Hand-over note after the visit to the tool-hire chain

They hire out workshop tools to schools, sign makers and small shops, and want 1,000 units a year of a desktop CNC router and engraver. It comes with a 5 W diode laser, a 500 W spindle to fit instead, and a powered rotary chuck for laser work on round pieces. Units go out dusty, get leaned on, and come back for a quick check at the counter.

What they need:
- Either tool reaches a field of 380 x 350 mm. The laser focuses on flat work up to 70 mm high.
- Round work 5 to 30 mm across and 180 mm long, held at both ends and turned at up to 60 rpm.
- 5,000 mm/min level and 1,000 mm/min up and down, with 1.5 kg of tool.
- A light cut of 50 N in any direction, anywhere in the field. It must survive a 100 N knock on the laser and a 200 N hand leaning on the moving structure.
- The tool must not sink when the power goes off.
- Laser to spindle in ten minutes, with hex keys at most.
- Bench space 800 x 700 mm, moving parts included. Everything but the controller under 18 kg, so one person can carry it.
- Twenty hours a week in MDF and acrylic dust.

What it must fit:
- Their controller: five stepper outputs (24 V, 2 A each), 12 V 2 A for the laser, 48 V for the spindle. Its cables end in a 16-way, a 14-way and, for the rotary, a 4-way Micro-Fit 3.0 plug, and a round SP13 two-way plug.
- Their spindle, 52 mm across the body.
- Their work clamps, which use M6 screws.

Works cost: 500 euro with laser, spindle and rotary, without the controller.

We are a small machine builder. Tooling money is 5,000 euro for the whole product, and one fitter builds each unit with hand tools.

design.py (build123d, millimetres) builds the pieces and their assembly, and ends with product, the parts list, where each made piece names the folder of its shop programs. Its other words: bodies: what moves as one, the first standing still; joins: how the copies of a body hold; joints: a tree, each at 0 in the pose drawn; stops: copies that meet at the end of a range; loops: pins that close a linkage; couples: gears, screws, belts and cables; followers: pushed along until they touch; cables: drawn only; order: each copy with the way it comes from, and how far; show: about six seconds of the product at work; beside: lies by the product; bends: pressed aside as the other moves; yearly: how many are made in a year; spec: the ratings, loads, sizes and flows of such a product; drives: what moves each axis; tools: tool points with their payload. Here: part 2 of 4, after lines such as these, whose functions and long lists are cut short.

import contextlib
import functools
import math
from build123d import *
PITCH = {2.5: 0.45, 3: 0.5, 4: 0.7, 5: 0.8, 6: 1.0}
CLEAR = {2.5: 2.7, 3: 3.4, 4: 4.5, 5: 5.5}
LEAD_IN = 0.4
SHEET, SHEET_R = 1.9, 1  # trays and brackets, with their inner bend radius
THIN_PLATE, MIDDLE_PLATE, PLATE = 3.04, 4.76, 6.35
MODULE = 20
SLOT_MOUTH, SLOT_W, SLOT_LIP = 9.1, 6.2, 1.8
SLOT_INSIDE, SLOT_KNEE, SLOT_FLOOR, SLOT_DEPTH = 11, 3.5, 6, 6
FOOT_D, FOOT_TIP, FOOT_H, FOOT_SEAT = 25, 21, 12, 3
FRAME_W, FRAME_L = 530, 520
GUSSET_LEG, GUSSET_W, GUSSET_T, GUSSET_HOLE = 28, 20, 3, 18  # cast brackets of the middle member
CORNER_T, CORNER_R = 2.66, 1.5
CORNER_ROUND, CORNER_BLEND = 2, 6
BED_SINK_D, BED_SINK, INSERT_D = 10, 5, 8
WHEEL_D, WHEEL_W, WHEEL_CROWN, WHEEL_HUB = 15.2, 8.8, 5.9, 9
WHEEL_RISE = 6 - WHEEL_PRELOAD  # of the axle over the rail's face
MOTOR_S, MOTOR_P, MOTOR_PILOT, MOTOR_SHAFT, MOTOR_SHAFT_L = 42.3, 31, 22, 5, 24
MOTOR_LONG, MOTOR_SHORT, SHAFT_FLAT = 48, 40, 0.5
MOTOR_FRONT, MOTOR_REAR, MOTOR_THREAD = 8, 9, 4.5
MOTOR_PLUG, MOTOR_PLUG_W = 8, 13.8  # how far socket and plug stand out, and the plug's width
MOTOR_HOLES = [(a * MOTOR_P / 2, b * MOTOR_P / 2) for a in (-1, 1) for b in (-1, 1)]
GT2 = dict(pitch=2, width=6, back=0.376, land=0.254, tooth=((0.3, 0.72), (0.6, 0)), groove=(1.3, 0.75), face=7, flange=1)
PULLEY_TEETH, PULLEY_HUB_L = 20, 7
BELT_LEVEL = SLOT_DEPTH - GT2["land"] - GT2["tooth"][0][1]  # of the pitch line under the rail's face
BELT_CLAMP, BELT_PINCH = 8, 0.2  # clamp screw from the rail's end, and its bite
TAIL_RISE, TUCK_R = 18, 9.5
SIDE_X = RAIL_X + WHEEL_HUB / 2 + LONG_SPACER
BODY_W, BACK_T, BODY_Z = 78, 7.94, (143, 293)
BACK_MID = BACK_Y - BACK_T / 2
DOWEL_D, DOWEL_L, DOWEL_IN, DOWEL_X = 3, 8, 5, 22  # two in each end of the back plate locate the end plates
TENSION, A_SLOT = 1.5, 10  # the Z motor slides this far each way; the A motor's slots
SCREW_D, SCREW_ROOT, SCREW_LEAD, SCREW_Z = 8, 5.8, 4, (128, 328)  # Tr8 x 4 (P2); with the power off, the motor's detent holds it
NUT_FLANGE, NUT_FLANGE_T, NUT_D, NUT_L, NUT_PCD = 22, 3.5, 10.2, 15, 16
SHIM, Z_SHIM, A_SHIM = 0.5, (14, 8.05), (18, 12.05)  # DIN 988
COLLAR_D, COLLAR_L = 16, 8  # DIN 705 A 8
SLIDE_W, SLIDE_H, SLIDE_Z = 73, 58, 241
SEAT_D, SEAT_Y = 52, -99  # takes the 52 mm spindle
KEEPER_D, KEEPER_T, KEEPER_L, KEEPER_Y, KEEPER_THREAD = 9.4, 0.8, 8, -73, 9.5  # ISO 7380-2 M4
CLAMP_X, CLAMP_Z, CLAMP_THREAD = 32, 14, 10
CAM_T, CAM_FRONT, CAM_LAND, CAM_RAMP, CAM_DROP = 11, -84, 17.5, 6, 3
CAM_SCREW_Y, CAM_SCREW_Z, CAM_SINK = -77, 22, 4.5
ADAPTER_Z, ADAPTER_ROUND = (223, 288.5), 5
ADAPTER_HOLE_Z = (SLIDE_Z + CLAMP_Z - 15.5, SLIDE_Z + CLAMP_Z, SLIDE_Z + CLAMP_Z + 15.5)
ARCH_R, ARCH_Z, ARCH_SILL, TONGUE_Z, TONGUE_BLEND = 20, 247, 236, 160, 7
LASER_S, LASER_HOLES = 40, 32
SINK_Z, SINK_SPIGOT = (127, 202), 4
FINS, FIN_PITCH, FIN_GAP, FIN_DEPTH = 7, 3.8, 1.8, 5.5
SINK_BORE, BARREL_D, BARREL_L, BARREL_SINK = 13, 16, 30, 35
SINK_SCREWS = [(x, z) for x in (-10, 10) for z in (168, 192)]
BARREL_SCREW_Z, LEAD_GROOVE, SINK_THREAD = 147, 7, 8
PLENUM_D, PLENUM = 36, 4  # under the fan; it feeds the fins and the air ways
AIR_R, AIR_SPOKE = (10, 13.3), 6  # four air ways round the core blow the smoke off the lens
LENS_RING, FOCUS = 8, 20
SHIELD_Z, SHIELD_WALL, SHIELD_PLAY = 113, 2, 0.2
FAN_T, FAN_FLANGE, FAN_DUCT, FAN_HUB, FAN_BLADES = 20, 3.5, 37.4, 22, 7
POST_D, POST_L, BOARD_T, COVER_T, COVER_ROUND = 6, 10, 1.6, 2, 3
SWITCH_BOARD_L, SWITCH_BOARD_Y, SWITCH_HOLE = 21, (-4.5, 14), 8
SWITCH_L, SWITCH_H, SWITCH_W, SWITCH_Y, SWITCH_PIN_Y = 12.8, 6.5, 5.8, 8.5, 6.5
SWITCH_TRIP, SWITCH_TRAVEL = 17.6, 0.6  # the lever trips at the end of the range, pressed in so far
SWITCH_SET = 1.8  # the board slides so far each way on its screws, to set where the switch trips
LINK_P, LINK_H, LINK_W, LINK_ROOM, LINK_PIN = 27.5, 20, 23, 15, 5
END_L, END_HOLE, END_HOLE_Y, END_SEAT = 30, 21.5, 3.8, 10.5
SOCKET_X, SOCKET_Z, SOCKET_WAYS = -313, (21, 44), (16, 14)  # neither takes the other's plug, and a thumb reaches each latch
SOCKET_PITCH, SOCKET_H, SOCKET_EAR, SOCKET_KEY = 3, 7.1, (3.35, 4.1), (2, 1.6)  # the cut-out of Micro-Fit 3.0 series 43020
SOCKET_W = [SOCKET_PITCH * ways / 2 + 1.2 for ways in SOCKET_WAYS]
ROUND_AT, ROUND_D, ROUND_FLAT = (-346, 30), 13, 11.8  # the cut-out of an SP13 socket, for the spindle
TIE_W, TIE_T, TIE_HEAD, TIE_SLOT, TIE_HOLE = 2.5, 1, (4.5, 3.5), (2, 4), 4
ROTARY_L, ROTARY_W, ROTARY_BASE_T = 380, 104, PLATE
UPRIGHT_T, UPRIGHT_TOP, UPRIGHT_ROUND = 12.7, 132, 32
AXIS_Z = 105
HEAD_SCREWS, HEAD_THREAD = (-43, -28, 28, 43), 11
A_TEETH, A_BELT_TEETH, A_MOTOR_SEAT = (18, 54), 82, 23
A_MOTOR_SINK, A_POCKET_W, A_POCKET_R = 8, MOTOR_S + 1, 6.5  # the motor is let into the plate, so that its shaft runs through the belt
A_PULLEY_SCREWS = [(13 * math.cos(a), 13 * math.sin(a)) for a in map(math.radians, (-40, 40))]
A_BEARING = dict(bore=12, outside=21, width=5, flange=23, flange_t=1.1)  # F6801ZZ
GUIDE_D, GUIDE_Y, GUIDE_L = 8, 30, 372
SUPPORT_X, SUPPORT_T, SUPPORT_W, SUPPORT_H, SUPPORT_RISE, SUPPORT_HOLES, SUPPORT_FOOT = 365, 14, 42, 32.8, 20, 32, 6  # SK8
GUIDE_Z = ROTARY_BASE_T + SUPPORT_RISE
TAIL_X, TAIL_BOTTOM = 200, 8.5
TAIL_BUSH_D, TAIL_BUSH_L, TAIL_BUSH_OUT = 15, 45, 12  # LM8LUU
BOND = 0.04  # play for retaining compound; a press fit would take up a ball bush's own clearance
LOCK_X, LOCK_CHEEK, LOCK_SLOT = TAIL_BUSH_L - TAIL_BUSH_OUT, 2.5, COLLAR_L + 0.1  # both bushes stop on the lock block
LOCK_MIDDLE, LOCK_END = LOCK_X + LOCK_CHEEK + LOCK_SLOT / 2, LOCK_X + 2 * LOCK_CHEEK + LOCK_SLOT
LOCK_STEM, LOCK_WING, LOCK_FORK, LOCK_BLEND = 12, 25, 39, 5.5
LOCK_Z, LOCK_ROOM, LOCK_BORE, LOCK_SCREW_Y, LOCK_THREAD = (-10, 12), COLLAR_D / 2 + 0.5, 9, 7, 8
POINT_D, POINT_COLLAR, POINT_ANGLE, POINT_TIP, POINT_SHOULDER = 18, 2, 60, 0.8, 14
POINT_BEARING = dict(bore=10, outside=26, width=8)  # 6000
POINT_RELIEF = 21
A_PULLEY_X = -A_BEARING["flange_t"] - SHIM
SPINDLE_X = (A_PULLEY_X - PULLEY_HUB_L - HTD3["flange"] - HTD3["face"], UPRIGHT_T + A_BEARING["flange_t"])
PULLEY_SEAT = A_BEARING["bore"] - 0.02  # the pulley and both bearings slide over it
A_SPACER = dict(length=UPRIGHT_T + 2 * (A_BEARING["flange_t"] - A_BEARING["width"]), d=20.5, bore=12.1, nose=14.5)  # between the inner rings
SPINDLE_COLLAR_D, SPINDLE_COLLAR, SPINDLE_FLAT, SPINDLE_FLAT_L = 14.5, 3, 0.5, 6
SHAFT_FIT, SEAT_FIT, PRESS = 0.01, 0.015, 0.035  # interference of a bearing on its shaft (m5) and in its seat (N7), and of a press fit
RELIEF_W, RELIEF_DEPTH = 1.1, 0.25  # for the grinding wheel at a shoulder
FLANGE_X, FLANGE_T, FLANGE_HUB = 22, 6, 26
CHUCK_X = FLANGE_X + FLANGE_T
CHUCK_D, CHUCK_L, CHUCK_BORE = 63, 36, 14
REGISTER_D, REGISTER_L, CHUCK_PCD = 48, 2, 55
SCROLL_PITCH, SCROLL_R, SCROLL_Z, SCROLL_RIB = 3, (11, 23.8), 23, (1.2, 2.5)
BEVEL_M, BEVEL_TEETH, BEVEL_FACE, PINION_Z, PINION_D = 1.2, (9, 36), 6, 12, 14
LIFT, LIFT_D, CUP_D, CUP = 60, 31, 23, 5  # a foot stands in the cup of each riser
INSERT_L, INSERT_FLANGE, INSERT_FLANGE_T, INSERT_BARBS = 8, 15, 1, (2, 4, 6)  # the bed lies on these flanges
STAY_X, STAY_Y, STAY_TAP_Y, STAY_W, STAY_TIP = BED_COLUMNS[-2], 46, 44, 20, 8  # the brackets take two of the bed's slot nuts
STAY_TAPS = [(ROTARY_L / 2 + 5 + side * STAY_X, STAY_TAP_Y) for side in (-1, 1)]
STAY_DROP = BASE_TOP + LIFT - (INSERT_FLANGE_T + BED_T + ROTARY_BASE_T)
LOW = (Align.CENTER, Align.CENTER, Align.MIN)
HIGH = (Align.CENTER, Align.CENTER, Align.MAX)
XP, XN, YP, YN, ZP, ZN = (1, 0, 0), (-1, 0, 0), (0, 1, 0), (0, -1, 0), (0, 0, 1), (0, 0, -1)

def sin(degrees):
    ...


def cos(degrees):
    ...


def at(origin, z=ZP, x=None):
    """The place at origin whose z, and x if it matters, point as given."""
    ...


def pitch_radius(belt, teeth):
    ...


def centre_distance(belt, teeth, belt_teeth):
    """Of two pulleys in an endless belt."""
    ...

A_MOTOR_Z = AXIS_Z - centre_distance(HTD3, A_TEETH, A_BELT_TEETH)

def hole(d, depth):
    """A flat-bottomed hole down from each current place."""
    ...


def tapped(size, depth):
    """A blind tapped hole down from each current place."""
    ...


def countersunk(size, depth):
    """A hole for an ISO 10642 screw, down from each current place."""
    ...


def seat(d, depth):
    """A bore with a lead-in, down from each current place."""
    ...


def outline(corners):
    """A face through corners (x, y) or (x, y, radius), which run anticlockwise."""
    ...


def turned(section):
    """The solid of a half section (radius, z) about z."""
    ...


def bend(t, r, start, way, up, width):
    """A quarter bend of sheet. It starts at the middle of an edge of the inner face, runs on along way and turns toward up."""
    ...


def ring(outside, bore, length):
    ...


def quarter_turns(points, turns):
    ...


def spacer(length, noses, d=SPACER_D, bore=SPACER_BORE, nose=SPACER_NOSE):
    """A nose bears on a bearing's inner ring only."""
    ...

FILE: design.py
CAM_SCREWS = [(CAM_SCREW_Y, side * CAM_SCREW_Z) for side in (-1, 1)]
CAM_SINK_D = 6


def cam_outline():
    """A switch trips on the ramp, and the land presses it as far again."""
    top, face = SLIDE_H / 2, BACK_MID - SWITCH_TRIP + SWITCH_TRAVEL
    half = [(face, CAM_LAND, 2), (face - CAM_DROP, CAM_LAND + CAM_RAMP, 6), (face - CAM_DROP, top, 1), (CAM_FRONT, top, 2)]
    return outline([(y, -z, r) for y, z, r in half[::-1]] + half)


def make_z_cam():
    """Its ramps press the Z limit switches; its outer face lies on z = 0."""
    with BuildPart() as cam:
        extrude(cam_outline(), amount=-CAM_T)
        with Locations(*CAM_SCREWS):
            hole(CLEAR[3], CAM_T)
            hole(CAM_SINK_D, CAM_SINK)
    return cam.part


# ---- Laser

def adapter_blank():
    half, tongue, (low, high) = SLIDE_W / 2, LASER_S / 2, ADAPTER_Z
    side = [(tongue, TONGUE_Z, 3), (tongue, low, TONGUE_BLEND), (half, low, ADAPTER_ROUND), (half, high, ADAPTER_ROUND)]
    with BuildSketch(mode=Mode.PRIVATE) as blank:
        add(outline(side + [(-x, z, r) for x, z, r in side[::-1]]))
        with BuildLine():
            Polyline((-ARCH_R, ARCH_Z), (-ARCH_R, ARCH_SILL), (ARCH_R, ARCH_SILL), (ARCH_R, ARCH_Z))
            ThreePointArc((ARCH_R, ARCH_Z), (0, ARCH_Z + ARCH_R), (-ARCH_R, ARCH_Z))
        make_face(mode=Mode.SUBTRACT)
        fillet([v for v in blank.vertices() if abs(v.Y - ARCH_SILL) < 0.01], 2)
    return blank.sketch


ADAPTER_HOLES = {4: [(side * CLAMP_X, z) for side in (-1, 1) for z in ADAPTER_HOLE_Z], 3: SINK_SCREWS}


def make_laser_plate():
    with BuildPart() as plate:
        extrude(adapter_blank(), amount=MIDDLE_PLATE)
        for d, places in ADAPTER_HOLES.items():
            with Locations((0, 0, MIDDLE_PLATE)), Locations(*places):
                hole(CLEAR[d], MIDDLE_PLATE)
    return plate.part


LASER_POSTS = [(a * LASER_HOLES / 2, b * LASER_HOLES / 2) for a in (-1, 1) for b in (-1, 1)]
SINK_L = SINK_Z[1] - SINK_Z[0]
SPIGOT_S = LASER_S - 2 * SHIELD_WALL - 2 * SHIELD_PLAY
SPIGOT_ROUND = 1


def heat_sink_section():
    """Fins on the front and both sides; the back, at +y, is plain."""
    half, root = LASER_S / 2, LASER_S / 2 - FIN_DEPTH
    gaps = [((FINS - 1) / 2 - k) * FIN_PITCH for k in range(FINS)]
    finned = [(half, half, 1)] + [p for x in gaps for p in ((x + FIN_GAP / 2, half), (x + FIN_GAP / 2, root), (x - FIN_GAP / 2, root), (x - FIN_GAP / 2, half))]
    return finned[:1] + [p for turns in (1, 2, 3) for p in quarter_turns(finned, turns)]


def air_ways():
    with BuildSketch(mode=Mode.PRIVATE) as ways:
        Circle(AIR_R[1])
        Circle(AIR_R[0], mode=Mode.SUBTRACT)
        with PolarLocations(0, 2, angular_range=180):
            Rectangle(LASER_S, AIR_SPOKE, mode=Mode.SUBTRACT)
        fillet(ways.vertices(), 1)
    return ways.sketch


def make_heat_sink():
    """Its lower end lies on z = 0."""
    with BuildPart() as sink:
        with BuildSketch():
            add(outline(heat_sink_section()))
            Circle(SINK_BORE / 2, mode=Mode.SUBTRACT)
            add(air_ways(), mode=Mode.SUBTRACT)
        extrude(amount=SINK_L)
        with BuildSketch():
            Rectangle(LASER_S + 1, LASER_S + 1)
            RectangleRounded(SPIGOT_S, SPIGOT_S, SPIGOT_ROUND, mode=Mode.SUBTRACT)
        extrude(amount=SINK_SPIGOT, mode=Mode.SUBTRACT)
        with Locations(at((0, 0, 0), ZN)):
            seat(BARREL_D, BARREL_SINK)
        with Locations((0, 0, SINK_L)):
            hole(PLENUM_D, PLENUM)
            Box(LASER_S, LEAD_GROOVE, PLENUM, align=(Align.MIN, Align.CENTER, Align.MAX), mode=Mode.SUBTRACT)
            with Locations(*LASER_POSTS):
                tapped(3, SINK_THREAD)
        with Locations(*[at((x, LASER_S / 2, z - SINK_Z[0]), YP) for x, z in SINK_SCREWS]):
            tapped(3, SINK_THREAD - 2)
        with Locations(at((0, LASER_S / 2, BARREL_SCREW_Z - SINK_Z[0]), YP)):
            hole(4, LASER_S / 2)
    return sink.part


SHIELD_L = SINK_Z[0] + SINK_SPIGOT - SHIELD_Z


def make_shield():
    with BuildPart() as shield:
        with BuildSketch():
            Rectangle(LASER_S, LASER_S)
            Rectangle(LASER_S - 2 * SHIELD_WALL, LASER_S - 2 * SHIELD_WALL, mode=Mode.SUBTRACT)
        extrude(amount=SHIELD_L)
    return shield.part


def laser_square(hole_d):
    with BuildSketch(mode=Mode.PRIVATE) as square:
        RectangleRounded(LASER_S, LASER_S, COVER_ROUND)
        with Locations(*LASER_POSTS):
            Circle(hole_d / 2, mode=Mode.SUBTRACT)
    return square.sketch


def make_laser_cover():
    with BuildPart() as cover:
        extrude(laser_square(CLEAR[3]), amount=COVER_T)
    return cover.part


BOARD_HOLE = 3.2


def make_driver_board():
    with BuildPart() as board:
        extrude(laser_square(BOARD_HOLE), amount=BOARD_T)
    return board.part


def make_switch_board():
    with BuildPart() as board:
        with BuildSketch():
            with Locations((0, sum(SWITCH_BOARD_Y) / 2)):
                Rectangle(SWITCH_BOARD_L, SWITCH_BOARD_Y[1] - SWITCH_BOARD_Y[0])
            with Locations((-SWITCH_HOLE, 0), (SWITCH_HOLE, 0)):
                SlotCenterToCenter(2 * SWITCH_SET, CLEAR[2.5], rotation=90, mode=Mode.SUBTRACT)
        extrude(amount=BOARD_T)
    return board.part


# ---- Rotary

SUPPORT_TAPS = [(SUPPORT_X, a * GUIDE_Y + b * SUPPORT_HOLES / 2) for a in (-1, 1) for b in (-1, 1)]


def rotary_base_blank():
    half = ROTARY_W / 2
    return outline([(0, -half, 1), (ROTARY_L, -half, 1), (ROTARY_L, half, 1), (0, half, 1)])


def make_rotary_base():
    with BuildPart() as base:
        extrude(rotary_base_blank(), amount=ROTARY_BASE_T)
        with Locations(*[at((UPRIGHT_T / 2, y, 0), ZN) for y in HEAD_SCREWS]):
            countersunk(5, ROTARY_BASE_T)
        with Locations((0, 0, ROTARY_BASE_T)), Locations(*SUPPORT_TAPS, *STAY_TAPS):
            hole(5, ROTARY_BASE_T)
    return base.part


def upright_outline(bottom):
    half = ROTARY_W / 2
    return outline([(-half, bottom), (half, bottom), (half, UPRIGHT_TOP, UPRIGHT_ROUND), (-half, UPRIGHT_TOP, UPRIGHT_ROUND)])


HEAD_SLOTS = [(x, A_MOTOR_Z + z) for x, z in MOTOR_HOLES]
GUIDES = [(-GUIDE_Y, GUIDE_Z), (GUIDE_Y, GUIDE_Z)]
GUIDE_SEAT = GUIDE_D + 0.03


def motor_pocket():
    with BuildSketch(mode=Mode.PRIVATE) as pocket:
        with Locations((0, A_MOTOR_Z)):
            RectangleRounded(A_POCKET_W, A_POCKET_W + A_SLOT, A_POCKET_R)
    return pocket.sketch


def make_head_plate():
    """It lies flat, with the face toward the chuck at z = 0."""
    with BuildPart() as plate:
        with BuildSketch():
            add(upright_outline(ROTARY_BASE_T))
            with Locations((0, A_MOTOR_Z)):
                SlotCenterToCenter(A_SLOT, A_MOTOR_SEAT, rotation=90, mode=Mode.SUBTRACT)
            with Locations(*HEAD_SLOTS):
                SlotCenterToCenter(A_SLOT, CLEAR[3], rotation=90, mode=Mode.SUBTRACT)
        extrude(amount=-UPRIGHT_T)
        extrude(motor_pocket(), amount=-A_MOTOR_SINK, mode=Mode.SUBTRACT)
        with Locations((0, AXIS_Z), at((0, AXIS_Z, -UPRIGHT_T), ZN)):
            seat(A_BEARING["outside"] - SEAT_FIT, UPRIGHT_T)
        with Locations(*GUIDES):
            seat(GUIDE_SEAT, UPRIGHT_T)
        with Locations(*[at((x, ROTARY_BASE_T, -UPRIGHT_T / 2), YN) for x in HEAD_SCREWS]):
            tapped(5, HEAD_THREAD)
    return plate.part


LOCK_TAPS = [(side * LOCK_SCREW_Y, GUIDE_Z) for side in (-1, 1)]


def make_tail_plate():
    """It lies flat, with the face toward the chuck at z = 0."""
    with BuildPart() as plate:
        extrude(upright_outline(TAIL_BOTTOM), amount=-UPRIGHT_T)
        with Locations((0, AXIS_Z)):
            seat(POINT_BEARING["outside"] - SEAT_FIT, POINT_BEARING["width"])
            hole(POINT_RELIEF, UPRIGHT_T)
        with Locations(*GUIDES):
            seat(TAIL_BUSH_D + BOND, UPRIGHT_T)
        with Locations(*[at((x, y, -UPRIGHT_T), ZN) for x, y in LOCK_TAPS]):
            tapped(4, LOCK_THREAD)
    return plate.part


SPINDLE_END = CHUCK_X + REGISTER_L


def relief(d):
    """The groove in which a grinding wheel runs out, up from each current place."""
    add(ring(d + 1, d - 2 * RELIEF_DEPTH, RELIEF_W), mode=Mode.SUBTRACT)


FLANGE_START = SPINDLE_X[1] + SPINDLE_COLLAR
SPINDLE_RELIEFS = (SPINDLE_X[1] - RELIEF_W, FLANGE_START)


def spindle_section(stock=0):
    """(radius, z) from the pulley's end to the flange's; pulley seat, journal and stub are ground."""
    tail, shoulder = SPINDLE_X
    plain, journal, stub = (d / 2 + stock for d in (PULLEY_SEAT, A_BEARING["bore"] + SHAFT_FIT, A_BEARING["bore"] + PRESS))
    collar, start = SPINDLE_COLLAR_D / 2, -A_BEARING["flange_t"]
    return [(plain - LEAD_IN, tail), (plain, tail + LEAD_IN), (plain, start), (journal, start), (journal, shoulder), (collar, shoulder), (collar, shoulder + SPINDLE_COLLAR),
            (stub, shoulder + SPINDLE_COLLAR), (stub, SPINDLE_END - LEAD_IN), (stub - LEAD_IN, SPINDLE_END)]


SPINDLE_FLAT_Z = A_PULLEY_X - PULLEY_HUB_L / 2


def make_chuck_spindle():
    with BuildPart() as spindle:
        add(turned([(0, SPINDLE_X[0]), *spindle_section(), (0, SPINDLE_END)]))
        with Locations(*[(0, 0, z) for z in SPINDLE_RELIEFS]):
            relief(A_BEARING["bore"])
        with Locations((A_BEARING["bore"] / 2 - SPINDLE_FLAT, 0, SPINDLE_FLAT_Z)):
            Box(2, A_BEARING["bore"], SPINDLE_FLAT_L, align=(Align.MIN, Align.CENTER, Align.CENTER), mode=Mode.SUBTRACT)
    return spindle.part


def make_bearing_spacer():
    """It backs up the inner rings while the spindle is pressed in, so that no force goes through the balls."""
    return spacer(noses=2, **A_SPACER)


REGISTER_FIT = REGISTER_D - 0.04
CHUCK_SCREWS = [(CHUCK_PCD / 2 * cos(a), CHUCK_PCD / 2 * sin(a)) for a in (0, 120, 240)]


def make_chuck_flange():
    bore, hub, rim, register = A_BEARING["bore"] / 2, FLANGE_HUB / 2, CHUCK_D / 2, REGISTER_FIT / 2
    with BuildPart() as flange:
        add(turned([(bore + LEAD_IN, FLANGE_START), (hub, FLANGE_START), (hub, FLANGE_X), (rim, FLANGE_X), (rim, CHUCK_X), (register, CHUCK_X),
                    (register, SPINDLE_END - LEAD_IN), (register - LEAD_IN, SPINDLE_END), (bore, SPINDLE_END), (bore, FLANGE_START + LEAD_IN)]))
        with Locations((0, 0, CHUCK_X)), Locations(*CHUCK_SCREWS):
            hole(CLEAR[4], FLANGE_T)
    return flange.part


POINT_L = SHIM + POINT_COLLAR + (POINT_D - POINT_TIP) / 2 / math.tan(math.radians(POINT_ANGLE / 2))


def point_section(stock=0):
    """(radius, z) from the shank's end to the tip; the shoulder bears on the inner ring at z = 0. Shank and cone are hardened and ground."""
    shank, end = (POINT_BEARING["bore"] + SHAFT_FIT) / 2 + stock, -POINT_BEARING["width"] - 1
    return [(shank - LEAD_IN, end), (shank, end + LEAD_IN), (shank, 0), (POINT_SHOULDER / 2, 0), (POINT_SHOULDER / 2, SHIM), (POINT_D / 2, SHIM),
            (POINT_D / 2, SHIM + POINT_COLLAR + stock / math.tan(math.radians(POINT_ANGLE / 2))), (POINT_TIP / 2 + stock, POINT_L)]


def make_tail_point():
    section = point_section()
    with BuildPart() as point:
        add(turned([(0, section[0][1]), *section, (0, POINT_L)]))
        with Locations((0, 0, -RELIEF_W)):
            relief(POINT_BEARING["bore"])
    return point.part


def lock_outline():
    return outline([(UPRIGHT_T, -LOCK_STEM), (LOCK_X, -LOCK_STEM, LOCK_BLEND), (LOCK_X, -LOCK_WING), (LOCK_X + LOCK_CHEEK, -LOCK_WING), (LOCK_END, -LOCK_STEM),
                    (LOCK_END, LOCK_FORK), (LOCK_X, LOCK_FORK), (LOCK_X, LOCK_STEM, LOCK_BLEND), (UPRIGHT_T, LOCK_STEM)])


LOCK_SLOT_Y = (GUIDE_Y - LOCK_ROOM, LOCK_FORK)


def make_lock_block():
    """Screwed to the tail plate's back, with the rods at z = 0. A collar floats in its fork, and the thumb screw clamps the rod in that collar alone."""
    low, high = LOCK_Z
    with BuildPart() as block:
        extrude(Plane.XY.offset(low) * lock_outline(), amount=high - low)
        with BuildSketch(Plane.XY.offset(low)):
            with Locations((LOCK_MIDDLE, sum(LOCK_SLOT_Y) / 2)):
                SlotCenterToCenter(LOCK_SLOT_Y[1] - LOCK_SLOT_Y[0], LOCK_SLOT, rotation=90)
        extrude(amount=LOCK_ROOM - low, mode=Mode.SUBTRACT)
        with Locations((LOCK_MIDDLE, GUIDE_Y, high)):
            hole(CLEAR[5], high)
        with Locations(at((LOCK_END, GUIDE_Y, 0), XP)):
            hole(LOCK_BORE, LOCK_END - LOCK_X)
        with Locations(*[at((LOCK_END, y, 0), XP) for y, _ in LOCK_TAPS]):
            hole(CLEAR[4], LOCK_END - UPRIGHT_T)
    return block.part


def make_foot_riser():
    with BuildPart() as riser:
        Cylinder(LIFT_D / 2, LIFT + CUP, align=LOW)
        chamfer(riser.edges().group_by(Axis.Z)[-1], LEAD_IN)
        with Locations((0, 0, LIFT + CUP)):
            hole(CUP_D, CUP)
    return riser.part


STAY_HOLE, STAY_WEB = STAY_Y - MODULE / 2, STAY_DROP - CORNER_T - 2 * CORNER_R


def make_rotary_bracket():
    """Its head lies on the cross member's top, z = 0, and its web on that member's face, y = 0; its foot lies on the rotary's base."""
    half, knee, toe = STAY_W / 2, -CORNER_T - CORNER_R, -STAY_HOLE - STAY_TIP
    with BuildPart() as bracket:
        extrude(outline([(-half, CORNER_R), (half, CORNER_R), (half, MODULE, CORNER_ROUND), (-half, MODULE, CORNER_ROUND)]), amount=CORNER_T)
        add(bend(CORNER_T, CORNER_R, (0, CORNER_R, 0), YN, ZN, STAY_W))
        with Locations((0, -CORNER_T / 2, -CORNER_R)):
            Box(STAY_W, CORNER_T, STAY_WEB, align=HIGH)
        add(bend(CORNER_T, CORNER_R, (0, -CORNER_T, -CORNER_R - STAY_WEB), ZN, YN, STAY_W))
        extrude(Plane.XY.offset(-STAY_DROP) * outline([(-half, toe, CORNER_ROUND), (half, toe, CORNER_ROUND), (half, knee), (-half, knee)]), amount=CORNER_T)
        with Locations((0, MODULE / 2, CORNER_T), (0, -STAY_HOLE, CORNER_T - STAY_DROP)):
            hole(CLEAR[5], CORNER_T)
    return bracket.part


# ---- Bought fasteners, to their standards; a screw bears on z = 0 and points to -z

CAP_HEAD = {3: (5.5, 3, 2.5), 4: (7, 4, 3), 5: (8.5, 5, 4)}  # ISO 4762: diameter, height, key
BUTTON_HEAD = {2.5: (4.7, 1.4, 1.5), 3: (5.7, 1.65, 2), 4: (7.6, 2.2, 2.5), 5: (9.5, 2.75, 3)}  # ISO 7380
WASHER_T = 1
FLAT_KEY, SET_KEY = {3: 2, 5: 3}, {3: 1.5, 4: 2}  # ISO 10642 and ISO 4026


def shank(d, length):
    tip = 0.75 * PITCH[d]
    return [(0, -length), (d / 2 - tip, -length), (d / 2, tip - length)]


def keyed(section, key, depth):
    """A turned screw with a hexagon socket in its top."""
    with BuildPart() as screw:
        add(turned(section))
        with BuildSketch(Plane.XY.offset(section[-1][1])):
            RegularPolygon(key / 2, 6, major_radius=False)
        extrude(amount=-depth, mode=Mode.SUBTRACT)
    return screw.part


def make_cap_screw(d, length):
    head, high, key = CAP_HEAD[d]
    return keyed([*shank(d, length), (d / 2, 0), (head / 2, 0), (head / 2, 0.9 * high), (0.45 * head, high), (0, high)], key, 0.55 * high)


def make_button_screw(d, length):
    head, high, key = BUTTON_HEAD[d]
    with BuildPart() as screw:
        with BuildSketch(Plane.XZ):
            with BuildLine():
                Polyline((0.62 * key, high), (0, high), *shank(d, length), (d / 2, 0), (head / 2, 0), (head / 2, 0.15 * high))
                RadiusArc((head / 2, 0.15 * high), (0.62 * key, high), -0.65 * head)
            make_face()
        revolve(axis=Axis.Z)
        with BuildSketch(Plane.XY.offset(high)):
            RegularPolygon(key / 2, 6, major_radius=False)
        extrude(amount=-0.6 * high, mode=Mode.SUBTRACT)
    return screw.part


def make_keeper_screw():
    with BuildPart() as screw:
        add(make_button_screw(4, KEEPER_L))
        Cylinder(KEEPER_D / 2, KEEPER_T, align=LOW)
    return screw.part


STACK_SCREW_L = 50


def make_stack_screw():
    """DIN 7985 M3, with a cross recess."""
    d, length, head, high = 3, STACK_SCREW_L, 3, 2.4
    with BuildPart() as screw:
        add(turned([*shank(d, length), (d / 2, 0), (head, 0), (head, high), (0, high)]))
        fillet(screw.edges().group_by(Axis.Z)[-1], 0.5 * high)
        with Locations((0, 0, high)), PolarLocations(0, 2, angular_range=180):
            Box(d, 0.2 * d, 0.6 * high, align=HIGH, mode=Mode.SUBTRACT)
    return screw.part


def make_washer():
    """ISO 7089 M5."""
    return ring(10, 5.3, WASHER_T)


def make_dowel_pin():
    """ISO 2338."""
    with BuildPart() as pin:
        Cylinder(DOWEL_D / 2, DOWEL_L, align=LOW)
        chamfer(pin.edges().filter_by(GeomType.CIRCLE), 0.3)
    return pin.part


def make_flat_screw(d, length):
    return keyed([*shank(d, length), (d / 2, -0.62 * d), (1.12 * d, 0), (0, 0)], FLAT_KEY[d], 0.4 * d)


def make_set_screw(d, length):
    return keyed([*shank(d, length), (d / 2, 0), (0, 0)], SET_KEY[d], 0.45 * d)


LOCK_NUT = {3: (5.5, 2.4, 4), 5: (8, 3.2, 5)}  # ISO 10511 M3 and DIN 985 M5: across flats, height of the hexagon and over all


def make_lock_nut(d):
    flats, hexagon, high = LOCK_NUT[d]
    r, corner, bevel = flats / 2, 0.59 * flats, 0.11 * d
    with BuildPart() as nut:
        with BuildSketch():
            RegularPolygon(r, 6, major_radius=False)
        extrude(amount=hexagon)
        add(turned([(0, 0), (r, 0), (corner, bevel), (corner, hexagon - bevel), (r, hexagon), (0, hexagon)]), mode=Mode.INTERSECT)
        add(turned([(0, hexagon), (0.94 * r, hexagon), (0.94 * r, high - bevel), (0.8 * r, high), (0, high)]))
        Cylinder(d / 2, high, align=LOW, mode=Mode.SUBTRACT)
    return nut.part


SLOT_NUT_L, SLOT_NUT_Z = 10, {4: (-0.8, -4.5), 5: (-0.5, -5)}  # a belt passes under the M4 nut


def make_slot_nut(d):
    """It slides along x in a 20 series slot whose face is z = 0; the sprung ball that keeps it in place is left off."""
    top, bottom = SLOT_NUT_Z[d]
    half = [(5 + SLOT_KNEE + bottom, bottom), (5, -SLOT_KNEE), (5, -SLOT_LIP), (2.95, -SLOT_LIP), (2.95, top)]
    with BuildPart() as nut:
        with BuildSketch(Plane.YZ):
            Polygon(*half, *[(-y, z) for y, z in half[::-1]], align=None)
        extrude(amount=SLOT_NUT_L / 2, both=True)
        hole(d, SLOT_DEPTH)
    return nut.part


THUMB_D, THUMB_H, THUMB_DISC, THUMB_COLLAR, THUMB_L = 16, 9.5, 3.5, 8, 10  # DIN 464 M4 x 10


def make_thumb_screw():
    rim, under = THUMB_D / 2, THUMB_H - THUMB_DISC
    with BuildPart() as screw:
        add(turned([*shank(4, THUMB_L), (2, 0), (THUMB_COLLAR / 2, 0), (THUMB_COLLAR / 2, under), (rim - LEAD_IN, under), (rim, under + LEAD_IN),
                    (rim, THUMB_H - LEAD_IN), (rim - LEAD_IN, THUMB_H), (0, THUMB_H)]))
        with Locations((0, 0, THUMB_H - THUMB_DISC / 2)), PolarLocations(rim, 46):
            Box(0.5, 0.5, THUMB_DISC, rotation=(0, 0, 45), mode=Mode.SUBTRACT)
    return screw.part


def make_bed_insert():
    """Its flange lies under the bed at z = 0, and takes the clamp's pull."""
    crest, root = INSERT_D / 2 + 0.04, INSERT_D / 2 - LEAD_IN
    with BuildPart() as insert:
        add(turned([(3, -INSERT_FLANGE_T), (INSERT_FLANGE / 2, -INSERT_FLANGE_T), (INSERT_FLANGE / 2, 0), (crest, 0), (crest, 1), *[p for z in INSERT_BARBS for p in ((root, z), (crest, z), (crest, z + 1))], (root, INSERT_L), (3, INSERT_L)]))
    return insert.part


def make_foot():
    with BuildPart() as foot:
        Cone(FOOT_TIP / 2, FOOT_D / 2, FOOT_H, align=HIGH)
        fillet(foot.edges().group_by(Axis.Z)[0], 1.3)
        hole(5.3, FOOT_H)
        with Locations((0, 0, -FOOT_SEAT)):
            hole(11, FOOT_H)
        with Locations((0, 0, -FOOT_SEAT)):
            add(make_foot_washer(), mode=Mode.SUBTRACT)
    return foot.part


def make_foot_washer():
    return ring(12.6, 5.3, 1)


def make_gusset():
    """A die-cast corner bracket with its legs along x and y."""
    with BuildPart() as gusset:
        with BuildSketch():
            Polygon((0, 0), (GUSSET_LEG, 0), (GUSSET_LEG, GUSSET_T), (GUSSET_T, GUSSET_LEG), (0, GUSSET_LEG), align=None)
        extrude(amount=GUSSET_W / 2 - 1, both=True)
        with Locations((GUSSET_T, GUSSET_T, 0)):
            Box(GUSSET_LEG, GUSSET_LEG, GUSSET_W - 2 * GUSSET_T, align=(Align.MIN, Align.MIN, Align.CENTER), mode=Mode.SUBTRACT)
        with Locations(at((GUSSET_T, GUSSET_HOLE, 0), XP), at((GUSSET_HOLE, GUSSET_T, 0), YP)):
            hole(CLEAR[5], GUSSET_T)
    return gusset.part


# ---- Bought bearings and guides

WHEEL_BEARING, WHEEL_RIB = 10, 8.6  # two MR105ZZ either side of a rib

def make_wheel_tyre():
    rim, side, bore = WHEEL_D / 2, WHEEL_W / 2, WHEEL_BEARING / 2
    half = [(WHEEL_RIB / 2, 0.48), (bore, 0.48), (bore, side), (rim - side + WHEEL_CROWN / 2, side), (rim, WHEEL_CROWN / 2)]
    with BuildPart() as tyre:
        add(turned(half + [(r, -z) for r, z in half[::-1]]))
    return tyre.part


def make_wheel_bearings():
    """Both bearings and their shim as one piece; the outer rings turn with the tyre."""
    face, outer = WHEEL_HUB / 2, WHEEL_BEARING / 2
    half = [(2.505, face), (3.3, face), (3.3, face - 0.4), (4.3, face - 0.4), (4.3, face - 0.1), (outer, face - 0.1), (outer, 0.5), (3.5, 0.5)]
    with BuildPart() as bearings:
        add(turned(half + [(r, -z) for r, z in half[::-1]]))
    return bearings.part


def race(bearing):
    return bearing["bore"] / 2 + 0.16 * (bearing["outside"] - bearing["bore"])


def make_inner_ring(bearing):
    return ring(2 * race(bearing), bearing["bore"], bearing["width"])


def make_outer_ring(bearing):
    """With balls and shields; a flange lies at z = 0."""
    inner, outer, width = race(bearing) + 0.05, bearing["outside"] / 2, bearing["width"]
    lip = (inner + 2 * outer) / 3
    foot = [(bearing["flange"] / 2, 0), (bearing["flange"] / 2, bearing["flange_t"]), (outer, bearing["flange_t"])] if "flange" in bearing else [(outer, 0)]
    with BuildPart() as part:
        add(turned([(inner, 0.3), (lip, 0.3), (lip, 0), *foot, (outer, width), (lip, width), (lip, width - 0.3), (inner, width - 0.3)]))
    return part.part


def make_ball_bush(shaft, d, length):
    bore, r, seal, groove = shaft / 2 + 0.02, d / 2, 0.3 * d + 0.2 * shaft, 0.12 * length
    half = [(bore, 0.5), (seal, 0.5), (seal, 0), (r - 0.3, 0), (r, 0.3), (r, groove), (r - LEAD_IN, groove), (r - LEAD_IN, groove + 1.2), (r, groove + 1.2)]
    with BuildPart() as bush:
        add(turned(half + [(r, length - z) for r, z in half[::-1]]))
    return bush.part


ROD_THREAD = 12


def make_rod(d, length, tapped_ends):
    with BuildPart() as rod:
        Cylinder(d / 2, length, align=LOW)
        chamfer(rod.edges().filter_by(GeomType.CIRCLE), LEAD_IN)
        if tapped_ends:
            with Locations(at((0, 0, length)), at((0, 0, 0), ZN)):
                tapped(4, ROD_THREAD)
    return rod.part


def make_lead_screw():
    """Tr8 x 4 (P2), two starts; z counts from the floor. It is threaded from end to end, so that the nut runs on, and its crests
    carry bearings and hubs; it is drawn plain there."""
    low, high = BODY_Z[0] + 1, BODY_Z[1] - 1
    crest, root = SCREW_D / 2 - 0.05, SCREW_ROOT / 2
    polar = lambda r, a: (r * cos(a), r * sin(a))
    with BuildPart() as screw:
        with BuildSketch(mode=Mode.PRIVATE) as section:
            with BuildLine():
                for a in (0, 180):
                    ThreePointArc(*[polar(crest, a + k) for k in (-32, 0, 32)])
                    Line(polar(crest, a + 32), polar(root, a + 58))
                    ThreePointArc(*[polar(root, a + k) for k in (58, 90, 122)])
                    Line(polar(root, a + 122), polar(crest, a + 148))
            make_face()
        with Locations((0, 0, low)):
            add(Solid.extrude_linear_with_rotation(section.face(), (0, 0, 0), (0, 0, high - low), 360 * (high - low) / SCREW_LEAD))
        for start, end in ((SCREW_Z[0], low), (high, SCREW_Z[1])):
            with Locations((0, 0, start)):
                Cylinder(SCREW_D / 2, end - start, align=LOW)
    return screw.part


def make_lead_nut():
    """Its flange stands on z = 0."""
    with BuildPart() as nut:
        Cylinder(NUT_FLANGE / 2, NUT_FLANGE_T, align=LOW)
        with Locations((0, 0, NUT_FLANGE_T)):
            Cylinder(NUT_D / 2, NUT_L, align=HIGH)
            hole(SCREW_D + 0.1, NUT_L)
            with PolarLocations(NUT_PCD / 2, 4, 45):
                hole(CLEAR[3], NUT_FLANGE_T)
    return nut.part


def make_shaft_collar():
    with BuildPart() as collar:
        add(ring(COLLAR_D, SCREW_D + 0.02, COLLAR_L))
        with Locations(at((0, COLLAR_D / 2, COLLAR_L / 2), YP)):
            hole(4, COLLAR_D / 2)
    return collar.part


SUPPORT_TOWER, SUPPORT_PINCH = 18, 28


def make_rod_support():
    """SK8: it stands on z = 0 and takes a rod along x; a screw across the slit draws it shut."""
    with BuildPart() as support:
        Box(SUPPORT_T, SUPPORT_W, SUPPORT_FOOT, align=LOW)
        Box(SUPPORT_T, SUPPORT_TOWER, SUPPORT_H, align=LOW)
        with Locations((0, 0, SUPPORT_RISE)):
            Box(SUPPORT_T, 1.2, SUPPORT_H, align=LOW, mode=Mode.SUBTRACT)
        with Locations(at((SUPPORT_T / 2, 0, SUPPORT_RISE), XP)):
            hole(GUIDE_D, SUPPORT_T)
        with Locations(*[(0, side * SUPPORT_HOLES / 2, SUPPORT_FOOT) for side in (-1, 1)]):
            hole(CLEAR[5], SUPPORT_FOOT)
        with Locations(at((0, SUPPORT_TOWER / 2, SUPPORT_PINCH), YP)):
            hole(4, SUPPORT_TOWER)
            hole(CLEAR[4], SUPPORT_TOWER / 2)
            hole(7.5, 4)
    return support.part


# ---- Bought motors, pulleys and belts

ROTOR_D, PLUG_GRIP = 26, 2.5


def motor_socket(length):
    """Where the cable leaves the motor's plug."""
    return (0, -MOTOR_S / 2 - MOTOR_PLUG, MOTOR_REAR / 2 - length)


def make_stepper(length):
    """End caps and stator, with the flange on z = 0 and the socket at -y."""
    with BuildPart() as motor:
        for top, tall, corner in ((0, MOTOR_FRONT, 4), (-MOTOR_FRONT, length - MOTOR_FRONT - MOTOR_REAR, 6), (MOTOR_REAR - length, MOTOR_REAR, 4)):
            with BuildSketch(Plane.XY.offset(top)) as slab:
                Rectangle(MOTOR_S - corner / 20 + 0.2, MOTOR_S - corner / 20 + 0.2)
                chamfer(slab.vertices(), corner)
            extrude(amount=-tall)
        Cylinder(MOTOR_PILOT / 2, 2, align=LOW)
        with Locations((0, 0, 2)):
            hole(MOTOR_SHAFT + 0.06, length)
        with Locations((0, 0, -MOTOR_FRONT)):
            hole(ROTOR_D + 0.4, length - MOTOR_FRONT - MOTOR_REAR)
        with Locations(*MOTOR_HOLES):
            hole(3, MOTOR_THREAD)
        with Locations(*[at((x, y, -length), ZN) for x, y in MOTOR_HOLES]):
            hole(5.6, 1.2)
        with Locations((0, -MOTOR_S / 2, MOTOR_REAR / 2 - length)):
            Box(16, MOTOR_PLUG - PLUG_GRIP, 6.5, align=(Align.CENTER, Align.MAX, Align.CENTER))
        with Locations(motor_socket(length)):
            add(make_motor_plug(MOTOR_PLUG_W - PRESS), mode=Mode.SUBTRACT)
    return motor.part


def make_stepper_rotor(length):
    """Rotor and D shaft; the flat faces +x."""
    with BuildPart() as rotor:
        core, r, end = ROTOR_D / 2, MOTOR_SHAFT / 2, MOTOR_REAR - length
        add(turned([(0, 3 - length), (r, 3 - length), (r, end + 0.1), (core, end + 0.1), (core, -MOTOR_FRONT - 0.1), (r, -MOTOR_FRONT - 0.1), (r, MOTOR_SHAFT_L - 0.3), (r - 0.3, MOTOR_SHAFT_L), (0, MOTOR_SHAFT_L)]))
        with Locations((r - SHAFT_FLAT, 0, MOTOR_SHAFT_L)):
            Box(1, MOTOR_SHAFT, 18, align=(Align.MIN, Align.CENTER, Align.MAX), mode=Mode.SUBTRACT)
    return rotor.part


def make_motor_plug(width=MOTOR_PLUG_W):
    """JST PH, 6 ways, keyed by its rib; the cable leaves at the origin toward -y."""
    with BuildPart() as plug:
        Box(width, MOTOR_PLUG - 1, 4.5, align=(Align.CENTER, Align.MIN, Align.CENTER))
        with Locations((0, 1, 2.25)):
            Box(8, MOTOR_PLUG - 2, 0.5, align=(Align.CENTER, Align.MIN, Align.MIN))
    return plug.part


def pulley_hub(belt, teeth, bore):
    return min(2 * pitch_radius(belt, teeth) + 3.3, 16 if bore < 10 else 26)


def make_pulley(belt, teeth, bore, large=False):
    """The hub's end lies on z = 0; its set screws point along x and y. A large one has no outer flange, and its outer face has holes for two screws."""
    tip, (mouth, deep) = pitch_radius(belt, teeth) - belt["land"], belt["groove"]
    start, rim = PULLEY_HUB_L + belt["flange"], tip + 1.9
    end = start + belt["face"]
    with BuildPart() as pulley:
        with BuildSketch(Plane.XY.offset(start)):
            Circle(tip)
            with PolarLocations(tip, teeth):
                Polygon((0.3, 0.6 * mouth), (-deep, 0.3 * mouth), (-deep, -0.3 * mouth), (0.3, -0.6 * mouth), align=None, mode=Mode.SUBTRACT)
        extrude(amount=belt["face"])
        with Locations((0, 0, PULLEY_HUB_L), *[(0, 0, end)] * (not large)):
            Cylinder(rim, belt["flange"], align=LOW)
        Cylinder(pulley_hub(belt, teeth, bore) / 2, PULLEY_HUB_L, align=LOW)
        Cylinder(bore / 2, end + belt["flange"], align=LOW, mode=Mode.SUBTRACT)
        if large:
            with Locations((0, 0, end)):
                with PolarLocations(0.65 * tip, 4, 20):
                    hole(5, end - PULLEY_HUB_L)
                with Locations(*A_PULLEY_SCREWS):
                    hole(3, belt["face"])
        with Locations(at((0, 0, PULLEY_HUB_L / 2), XN), at((0, 0, PULLEY_HUB_L / 2), YN)):
            hole(3, rim)
    return pulley.part


def straight(length):
    return (length, 0)


def curve(radius, degrees):
    return (radius * math.radians(abs(degrees)), degrees)


def along(start, heading, legs, s, left=0):
    """The point s along a path of (length, turn) legs, and so far to its left."""
    x, y = start
    for k, (length, turn) in enumerate(legs):
        run = s if k == len(legs) - 1 else min(s, length)
        swing = turn * run / length
        chord = 2 * run * sin(swing / 2) / math.radians(swing) if abs(swing) > 1e-9 else run
        x, y, heading, s = x + chord * cos(heading + swing / 2), y + chord * sin(heading + swing / 2), heading + swing, s - run
    return (x - left * sin(heading), y + left * cos(heading))


def belt_band(belt, start, heading, legs, first_tooth, endless=False):
    """A toothed belt along its pitch line in the xy plane, with the teeth on its right."""
    point = functools.partial(along, start, heading, legs)
    total, pitch, land = sum(length for length, _ in legs), belt["pitch"], -belt["land"]
    tooth = [(-u, land - depth) for u, depth in belt["tooth"][::-1]] + [(u, land - depth) for u, depth in belt["tooth"]]
    spots = [first_tooth + k * pitch for k in range(round(total / pitch) + 1)]
    spots = spots[:-1] if endless else [s for s in spots if pitch / 2 < s < total - pitch / 2]
    teeth = [point((s + u) % total, h) for s in spots for u, h in tooth]
    with BuildPart() as band:
        with BuildSketch():
            with BuildLine():
                s = 0
                for length, turn in legs:
                    marks = [point(s + length * f, belt["back"]) for f in (0, 0.5, 1)]
                    ThreePointArc(*marks) if turn else Line(marks[0], marks[2])
                    s += length
                if not endless:
                    Polyline(point(0, belt["back"]), point(0, land), *teeth, point(total, land), point(total, belt["back"]))
            make_face()
            if endless:
                Polygon(*teeth[::-1], align=None, mode=Mode.SUBTRACT)
        extrude(amount=belt["width"] / 2, both=True, dir=ZP)
    return band.part


def make_endless_belt(belt, teeth, belt_teeth):
    """Round the first pulley at the origin and the second along x."""
    small, large = (pitch_radius(belt, n) for n in teeth)
    distance = centre_distance(belt, teeth, belt_teeth)
    lean = math.degrees(math.asin((large - small) / distance))
    run = straight(distance * cos(lean))
    legs = [curve(small, lean - 90), run, curve(large, -180 - 2 * lean), run, curve(small, lean - 90)]
    return belt_band(belt, (-small, 0), 90, legs, 0, endless=True)


def make_belt_loop(wheel, rise):
    """The stretch of an open belt that a carriage lifts: under a wheel, over the pulley, under the next. The rail's face is y = 0."""
    guide, pulley = WHEEL_D / 2 + GT2["back"] + 0.02, pitch_radius(GT2, PULLEY_TEETH)
    distance = math.hypot(wheel, rise)
    climb = math.degrees(math.atan2(rise, wheel) + math.asin((guide + pulley) / distance))
    lead, ramp = 6, 12
    half = [straight(lead), curve(guide, climb - ramp), straight(math.sqrt(distance**2 - (guide + pulley) ** 2))]
    legs = half + [curve(pulley, -2 * climb)] + half[::-1]
    start = (-wheel + guide * sin(ramp) - lead * cos(ramp), WHEEL_RISE - guide * cos(ramp) - lead * sin(ramp))
    return belt_band(GT2, start, ramp, legs, sum(length for length, _ in legs) / 2 % GT2["pitch"])


def belt_run(half, before, after):
    """An open belt in the slot, from -half to half under the rail's face y = 0, with a tail at each end."""
    x, y = along((half, -BELT_LEVEL), 0, before, sum(length for length, _ in before))
    return belt_band(GT2, (-x, y), -sum(turn for _, turn in before), before[::-1] + [straight(2 * half)] + after, 1)


def make_y_belt():
    tuck = [curve(4, TAIL_RISE), straight(6), curve(TUCK_R, -180 - TAIL_RISE), straight(14)]
    return belt_run(FRAME_L / 2 - BELT_CLAMP + SLOT_NUT_L / 2, tuck, tuck)


def make_x_belt():
    lift = curve(4, TAIL_RISE)
    return belt_run(SIDE_X - BELT_CLAMP + SLOT_NUT_L / 2, [lift, straight(6), curve(32, -61)], [lift, straight(2), curve(76, -52)])


# ---- Bought drag chain; a link runs along x from its hole to its pin, with its closed back at +z

CHEEK = (LINK_ROOM + LINK_W) / 4


def link_joint(x, has_pin):
    """The cheeks at one end of a link, and the room that the next link's cheeks need."""
    (inner, outer), gap = ((LINK_ROOM / 2, CHEEK - 0.1) if has_pin else (CHEEK + 0.1, LINK_W / 2)), 0.2
    with BuildPart(mode=Mode.PRIVATE) as cheeks:
        for side in (YP, YN):
            with Locations(at((x, 0, 0), side)), Locations((0, 0, inner)):
                Cylinder(LINK_H / 2, outer - inner, align=LOW)
                Cylinder(LINK_PIN / 2 + (0 if has_pin else 0.15), LINK_W / 2 - inner, align=LOW, mode=Mode.ADD if has_pin else Mode.SUBTRACT)
    with BuildPart(mode=Mode.PRIVATE) as room:
        for side in (YP, YN):
            with Locations(at((x, 0, 0), side)), Locations((0, 0, outer if has_pin else LINK_ROOM / 2 - gap)):
                Cylinder(LINK_H / 2 + 0.3, inner - LINK_ROOM / 2 + gap if not has_pin else LINK_W, align=LOW)
                if not has_pin:
                    Cylinder(LINK_PIN / 2 + 0.15, LINK_W, align=LOW)
    return cheeks.part, room.part


LINK_STOP, LINK_SPLAY = 0.7, 6.1


def make_chain_link():
    top = LINK_H / 2
    with BuildPart() as link:
        with BuildSketch(Plane.XZ):
            Polygon((LINK_SPLAY, -top), (LINK_P - LINK_SPLAY, -top), (LINK_P - LINK_STOP, 0), (LINK_P - LINK_STOP, top), (LINK_STOP, top), (LINK_STOP, 0), align=None)
        extrude(amount=LINK_W / 2, both=True)
        Box(3 * LINK_P, LINK_ROOM, LINK_ROOM, mode=Mode.SUBTRACT)
        for x, has_pin in ((0, False), (LINK_P, True)):
            cheeks, room = link_joint(x, has_pin)
            add(room, mode=Mode.SUBTRACT)
            add(cheeks)
        for side in (-1, 1):
            with BuildSketch(Plane.XZ.offset(side * LINK_W / 2)):
                for way in (-1, 1):
                    Polygon(*[(LINK_P / 2 + u, way * z) for u, z in ((-2, 1), (2, 1), (4.5, 8.5), (-4.5, 8.5))][::way], align=None)
            extrude(amount=1, both=True, mode=Mode.SUBTRACT)
    return link.part


def make_chain_end(has_pin):
    """The pin is at the origin; the body runs toward +x, and its floor is screwed down at -z."""
    top = LINK_H / 2
    with BuildPart() as end:
        with BuildSketch(Plane.XZ):
            Polygon((LINK_SPLAY, -top), (END_HOLE - 9, -top), (END_HOLE - 9, -END_SEAT), (END_L, -END_SEAT), (END_L, 0), (END_HOLE, top), (LINK_SPLAY, top), (LINK_STOP, 0), align=None)
        extrude(amount=LINK_W / 2, both=True)
        with Locations((0, 0, -LINK_ROOM / 2)):
            Box(3 * END_L, LINK_ROOM, LINK_H, align=LOW, mode=Mode.SUBTRACT)
        cheeks, room = link_joint(0, has_pin)
        add(room, mode=Mode.SUBTRACT)
        add(cheeks)
        with Locations(*[(END_HOLE, side * END_HOLE_Y, -LINK_ROOM / 2) for side in (-1, 1)]):
            countersunk(3, END_SEAT)
    return end.part


# ---- Bought electrics

def make_limit_switch():
    """It lies on its side on the board's top, z = 0, with the pins of its closed contact bent down into it; its third pin is left off."""
    with BuildPart() as switch:
        with Locations((0, SWITCH_Y, 0)):
            Box(SWITCH_L, SWITCH_H, SWITCH_W, align=(Align.CENTER, Align.MIN, Align.MIN))
        with Locations(*[(x, SWITCH_PIN_Y - 0.2, 0) for x in SWITCH_PINS]):
            Box(0.9, SWITCH_Y - SWITCH_PIN_Y + 0.2, SWITCH_W / 2, align=(Align.CENTER, Align.MIN, Align.MIN))
        with Locations(*[(x, SWITCH_Y + 1.5, SWITCH_W) for x in (-3.25, 3.25)]):
            hole(2, SWITCH_W)
    return switch.part


SWITCH_PINS, LEVER_PIVOT, LEVER_SWING = (-5.08, 5.08), (0.3 - SWITCH_L / 2, SWITCH_Y + SWITCH_H + 0.3), 16


def make_switch_lever():
    """It is hinged at its left end; its hump lets a cam come from either side."""
    top, tip = SWITCH_Y + SWITCH_H, SWITCH_TRIP + SWITCH_TRAVEL
    line = [LEVER_PIVOT, (-2.5, top + 1.5), (-0.4, tip), (0.4, tip), (1.6, top + 2.5)]
    with BuildPart() as lever:
        with BuildSketch(Plane.XY.offset(SWITCH_W / 2)):
            Polygon(*[(x, y - 0.3) for x, y in line], *line[::-1], align=None)
        extrude(amount=2, both=True)
    return lever.part


def make_board_socket(ways):
    """A JST PH side-entry header with its keyed plug; the cable leaves at the origin toward -y."""
    with BuildPart() as socket:
        with Locations((0, 2, 0)):
            Box(2 * ways + 1.9, 7.6, 4.8, align=(Align.CENTER, Align.MIN, Align.MIN))
        with Locations((0, 0, 0.4)):
            Box(2 * ways + 0.8, 2, 4, align=(Align.CENTER, Align.MIN, Align.MIN))
    return socket.part


def make_harness_socket(k):
    """Its ears snap into the panel at z = 0 from +z, the controller's side; its key and the catch for the plug's latch are at -y."""
    width, (ear, ear_h) = SOCKET_W[k], SOCKET_EAR
    span = width / 2 + ear
    with BuildPart() as socket:
        with BuildSketch(Plane.XZ):
            half = [(span - 0.1, -6), (span + 0.7, -SHEET - 0.2), (span - 0.1, -SHEET - 0.2), (span - 0.1, 0), (span + 1.5, 0), (span + 1.5, 2)]
            Polygon(*half, *[(-x, z) for x, z in half[::-1]], align=None)
        extrude(amount=ear_h / 2 - 0.1, both=True)
        with Locations((0, 0, 8)):
            Box(width - 0.2, SOCKET_H - 0.2, 17, align=HIGH)
            Box(SOCKET_KEY[0] - 0.2, SOCKET_H / 2 + SOCKET_KEY[1] - 0.2, 10, align=(Align.CENTER, Align.MAX, Align.MAX))
            with GridLocations(SOCKET_PITCH, SOCKET_PITCH, SOCKET_WAYS[k] // 2, 2):
                Box(2.4, 2.4, 6, align=HIGH, mode=Mode.SUBTRACT)
    return socket.part


ROUND_THREAD, ROUND_PITCH, ROUND_PINS, ROUND_CUPS, ROUND_NUT = 9, 1, 4.4, 13, (17, 3)


def make_spindle_socket():
    """SP13 with two ways; its flange lies on the panel at z = 0, its flat is at -x, and its solder cups point to -z."""
    with BuildPart() as socket:
        Cylinder(ROUND_D / 2, ROUND_THREAD, align=HIGH)
        with Locations((ROUND_D / 2 - ROUND_FLAT, 0, 0)):
            Box(ROUND_D, ROUND_D, ROUND_THREAD, align=(Align.MAX, Align.CENTER, Align.MAX), mode=Mode.SUBTRACT)
        Cylinder(0.75 * ROUND_D, 2, align=LOW)
        Cylinder(ROUND_D / 2, 10, align=LOW)
        with GridLocations(ROUND_PINS, 0, 2, 1):
            Cylinder(1.3, ROUND_CUPS, align=HIGH)
            with Locations((0, 0, 10)):
                hole(1.6, 7)
    return socket.part


def make_socket_nut():
    with BuildPart() as nut:
        with BuildSketch():
            RegularPolygon(ROUND_NUT[0] / 2, 6, major_radius=False)
            Circle(ROUND_D / 2, mode=Mode.SUBTRACT)
        extrude(amount=ROUND_NUT[1])
    return nut.part


INLINE = (10.5, 26, 6)


def make_laser_connector():
    """JST SM with three ways, plugged and latched; one cable leaves at the origin toward -y, the other at the far end."""
    width, length, high = INLINE
    with BuildPart() as connector:
        Box(width, 0.65 * length, high, align=(Align.CENTER, Align.MIN, Align.CENTER))
        Box(width - 2, length, high - 2, align=(Align.CENTER, Align.MIN, Align.CENTER))
        with Locations((0, 0.6 * length, high / 2 - 1)):
            Box(4, length / 2, 3, align=LOW)
    return connector.part


def make_cable_tie(width, height):
    """Drawn tight round x from 0 to width and y from 0 to height, with its head on top at x = 0."""
    with BuildPart() as tie:
        with BuildSketch():
            with Locations((width / 2, height / 2)):
                RectangleRounded(width + 2 * TIE_T, height + 2 * TIE_T, TIE_T)
                Rectangle(width, height, mode=Mode.SUBTRACT)
        extrude(amount=TIE_W / 2, both=True)
        with Locations((-TIE_T, height, 0)):
            Box(*TIE_HEAD, TIE_HEAD[0], align=(Align.MIN, Align.MIN, Align.CENTER))
    return tie.part


CABLE_SOCKET = (7, 17, 7)


def make_rotary_harness_socket():
    """Micro-Fit 3.0, 4 ways; the cable leaves at the origin toward -y."""
    with BuildPart() as socket:
        Box(*CABLE_SOCKET, align=(Align.CENTER, Align.MIN, Align.CENTER))
        with Locations(at((0, CABLE_SOCKET[1], 0), YP)), GridLocations(SOCKET_PITCH, SOCKET_PITCH, 2, 2):
            Box(2.4, 2.4, 6, align=HIGH, mode=Mode.SUBTRACT)
    return socket.part


def make_ferrule():
    """A crimped pin on a spindle lead, which leaves toward -z."""
    with BuildPart() as ferrule:
        add(turned([(0, 0), (1.7, 0), (1.7, 3), (0.9, 3.5), (0.9, 9), (0, 9)]))
    return ferrule.part


ROUTER_L, ROUTER_COWL, ROUTER_ARBOR, ROUTER_NUT = 128, 38, (16, 38), (19, 13)


def make_spindle_motor():
    """Its nose lies on z = 0; the fan's cowl is at the top."""
    with BuildPart() as motor:
        Cylinder(SEAT_D / 2, ROUTER_L + ROUTER_COWL, align=LOW)
        fillet(motor.edges().filter_by(GeomType.CIRCLE), 2)
        with Locations((0, 0, ROUTER_L)):
            add(ring(SEAT_D + 1, SEAT_D - 4, 3), mode=Mode.SUBTRACT)
        with Locations((0, 0, ROUTER_L + ROUTER_COWL)):
            hole(0.6 * SEAT_D, 10)
    return motor.part


def make_spindle_arbor():
    (d, length), (nut, nut_l) = ROUTER_ARBOR, ROUTER_NUT
    with BuildPart() as arbor:
        Cylinder(d / 2, length, align=HIGH)
        with Locations(at((0, 0, -length - nut_l), ZN)):
            Cylinder(nut / 2, nut_l, align=HIGH)
            hole(3.175, length / 2)
    return arbor.part


SLEEVE = (5, 1.8, 14)  # takes a ferrule's pin


def make_fan_frame():
    with BuildPart() as frame:
        for z in (0, FAN_T - FAN_FLANGE):
            extrude(Plane.XY.offset(z) * laser_square(CLEAR[3]), amount=FAN_FLANGE)
        Cylinder(LASER_S / 2 - 0.2, FAN_T, align=LOW)
        with Locations(*LASER_POSTS):
            add(ring(POST_D, CLEAR[3], FAN_T))
        Cylinder(FAN_DUCT / 2, FAN_T, align=LOW, mode=Mode.SUBTRACT)
        Cylinder(FAN_HUB / 2, 2.5, align=LOW)
        with PolarLocations(FAN_DUCT / 4, 3):
            Box(FAN_DUCT / 2 + 1, 2.5, 2.5, align=LOW)
    return frame.part


def make_fan_rotor():
    with BuildPart() as rotor:
        with Locations((0, 0, 2.5)):
            Cylinder(FAN_HUB / 2, FAN_T - 4, align=LOW)
        with Locations((0, 0, FAN_T / 2 + 1)), PolarLocations((FAN_HUB + FAN_DUCT) / 4 - 2, FAN_BLADES):
            Box(9, 0.9, 13, rotation=(40, 0, 0))
    return rotor.part


def make_diode_barrel():
    """Its upper end lies on z = 0; the lens ring is at the bottom."""
    r, end = (BARREL_D - 0.04) / 2, -BARREL_L
    with BuildPart() as barrel:
        add(turned([(0, end - 6), (3, end - 6), (3, end - LENS_RING), (6.5, end - LENS_RING), (6.5, end), (r, end), (r, -LEAD_IN), (r - LEAD_IN, 0), (0, 0)]))
    return barrel.part


# ---- Bought scroll chuck, with its back on z = 0

def bevel_cone(k):
    """Pitch radius and pitch angle of the pinion (0) or the scroll's ring (1)."""
    return BEVEL_M * BEVEL_TEETH[k] / 2, math.degrees(math.atan2(BEVEL_TEETH[k], BEVEL_TEETH[1 - k]))


def bevel_gear(k, shift, first):
    """A bevel gear about z, with its apex at the origin."""
    (radius, angle), teeth = bevel_cone(k), BEVEL_TEETH[k]
    virtual, small = radius / cos(angle), 1 - BEVEL_FACE * sin(angle) / radius
    base, tip, root = virtual * cos(20), (0.9 + shift) * BEVEL_M, (shift - 1.25) * BEVEL_M
    involute = lambda r: math.tan(math.acos(min(base / r, 1))) - math.acos(min(base / r, 1))
    thick = BEVEL_M * (math.pi / 2 + 0.73 * shift) - 0.2
    half = lambda h: thick / 2 / virtual + involute(virtual) - involute(virtual + h)
    flank = [((virtual + h) * math.sin(half(h)), (virtual + h) * math.cos(half(h)) - virtual) for h in (root - 0.2, (root + tip) / 2 - 0.4, tip - 0.7, tip)]
    on_cone = lambda h, f: (f * (radius + h * cos(angle)), f * (radius / math.tan(math.radians(angle)) - h * sin(angle)))
    sections = [Wire.make_polygon([(on_cone(h, f)[0], f * t, on_cone(h, f)[1]) for t, h in flank + [(-t, h) for t, h in flank[::-1]]]) for f in (1, small)]
    (r0, z0), (r1, z1) = on_cone(root, small + 0.005), on_cone(root, 0.995)
    with BuildPart(mode=Mode.PRIVATE) as gear:
        add(turned([(0, z0), (r0, z0), (r1, z1), (r1, z1 + 3), (0, z1 + 3)]))
        with PolarLocations(0, teeth, first):
            add(Solid.make_loft(sections, ruled=True))
    return gear.part


JAW_ANGLES, PINION_ANGLES = (0, 120, 240), (60, 180, 300)
JAW_FOOT, JAW_GUIDE = SCROLL_Z + SCROLL_RIB[1] + 0.2, (30, 32.5)
PINION_SEAT, PINION_PILOT, KEY_SQUARE, PIN_D = 24.3, 4, 6, 3
PINION_GROOVE = PINION_D / 2 + 0.6
COVER_L = 2.6


def radial(angle, r, z):
    return at((r * cos(angle), r * sin(angle), z), (cos(angle), sin(angle), 0), ZP)
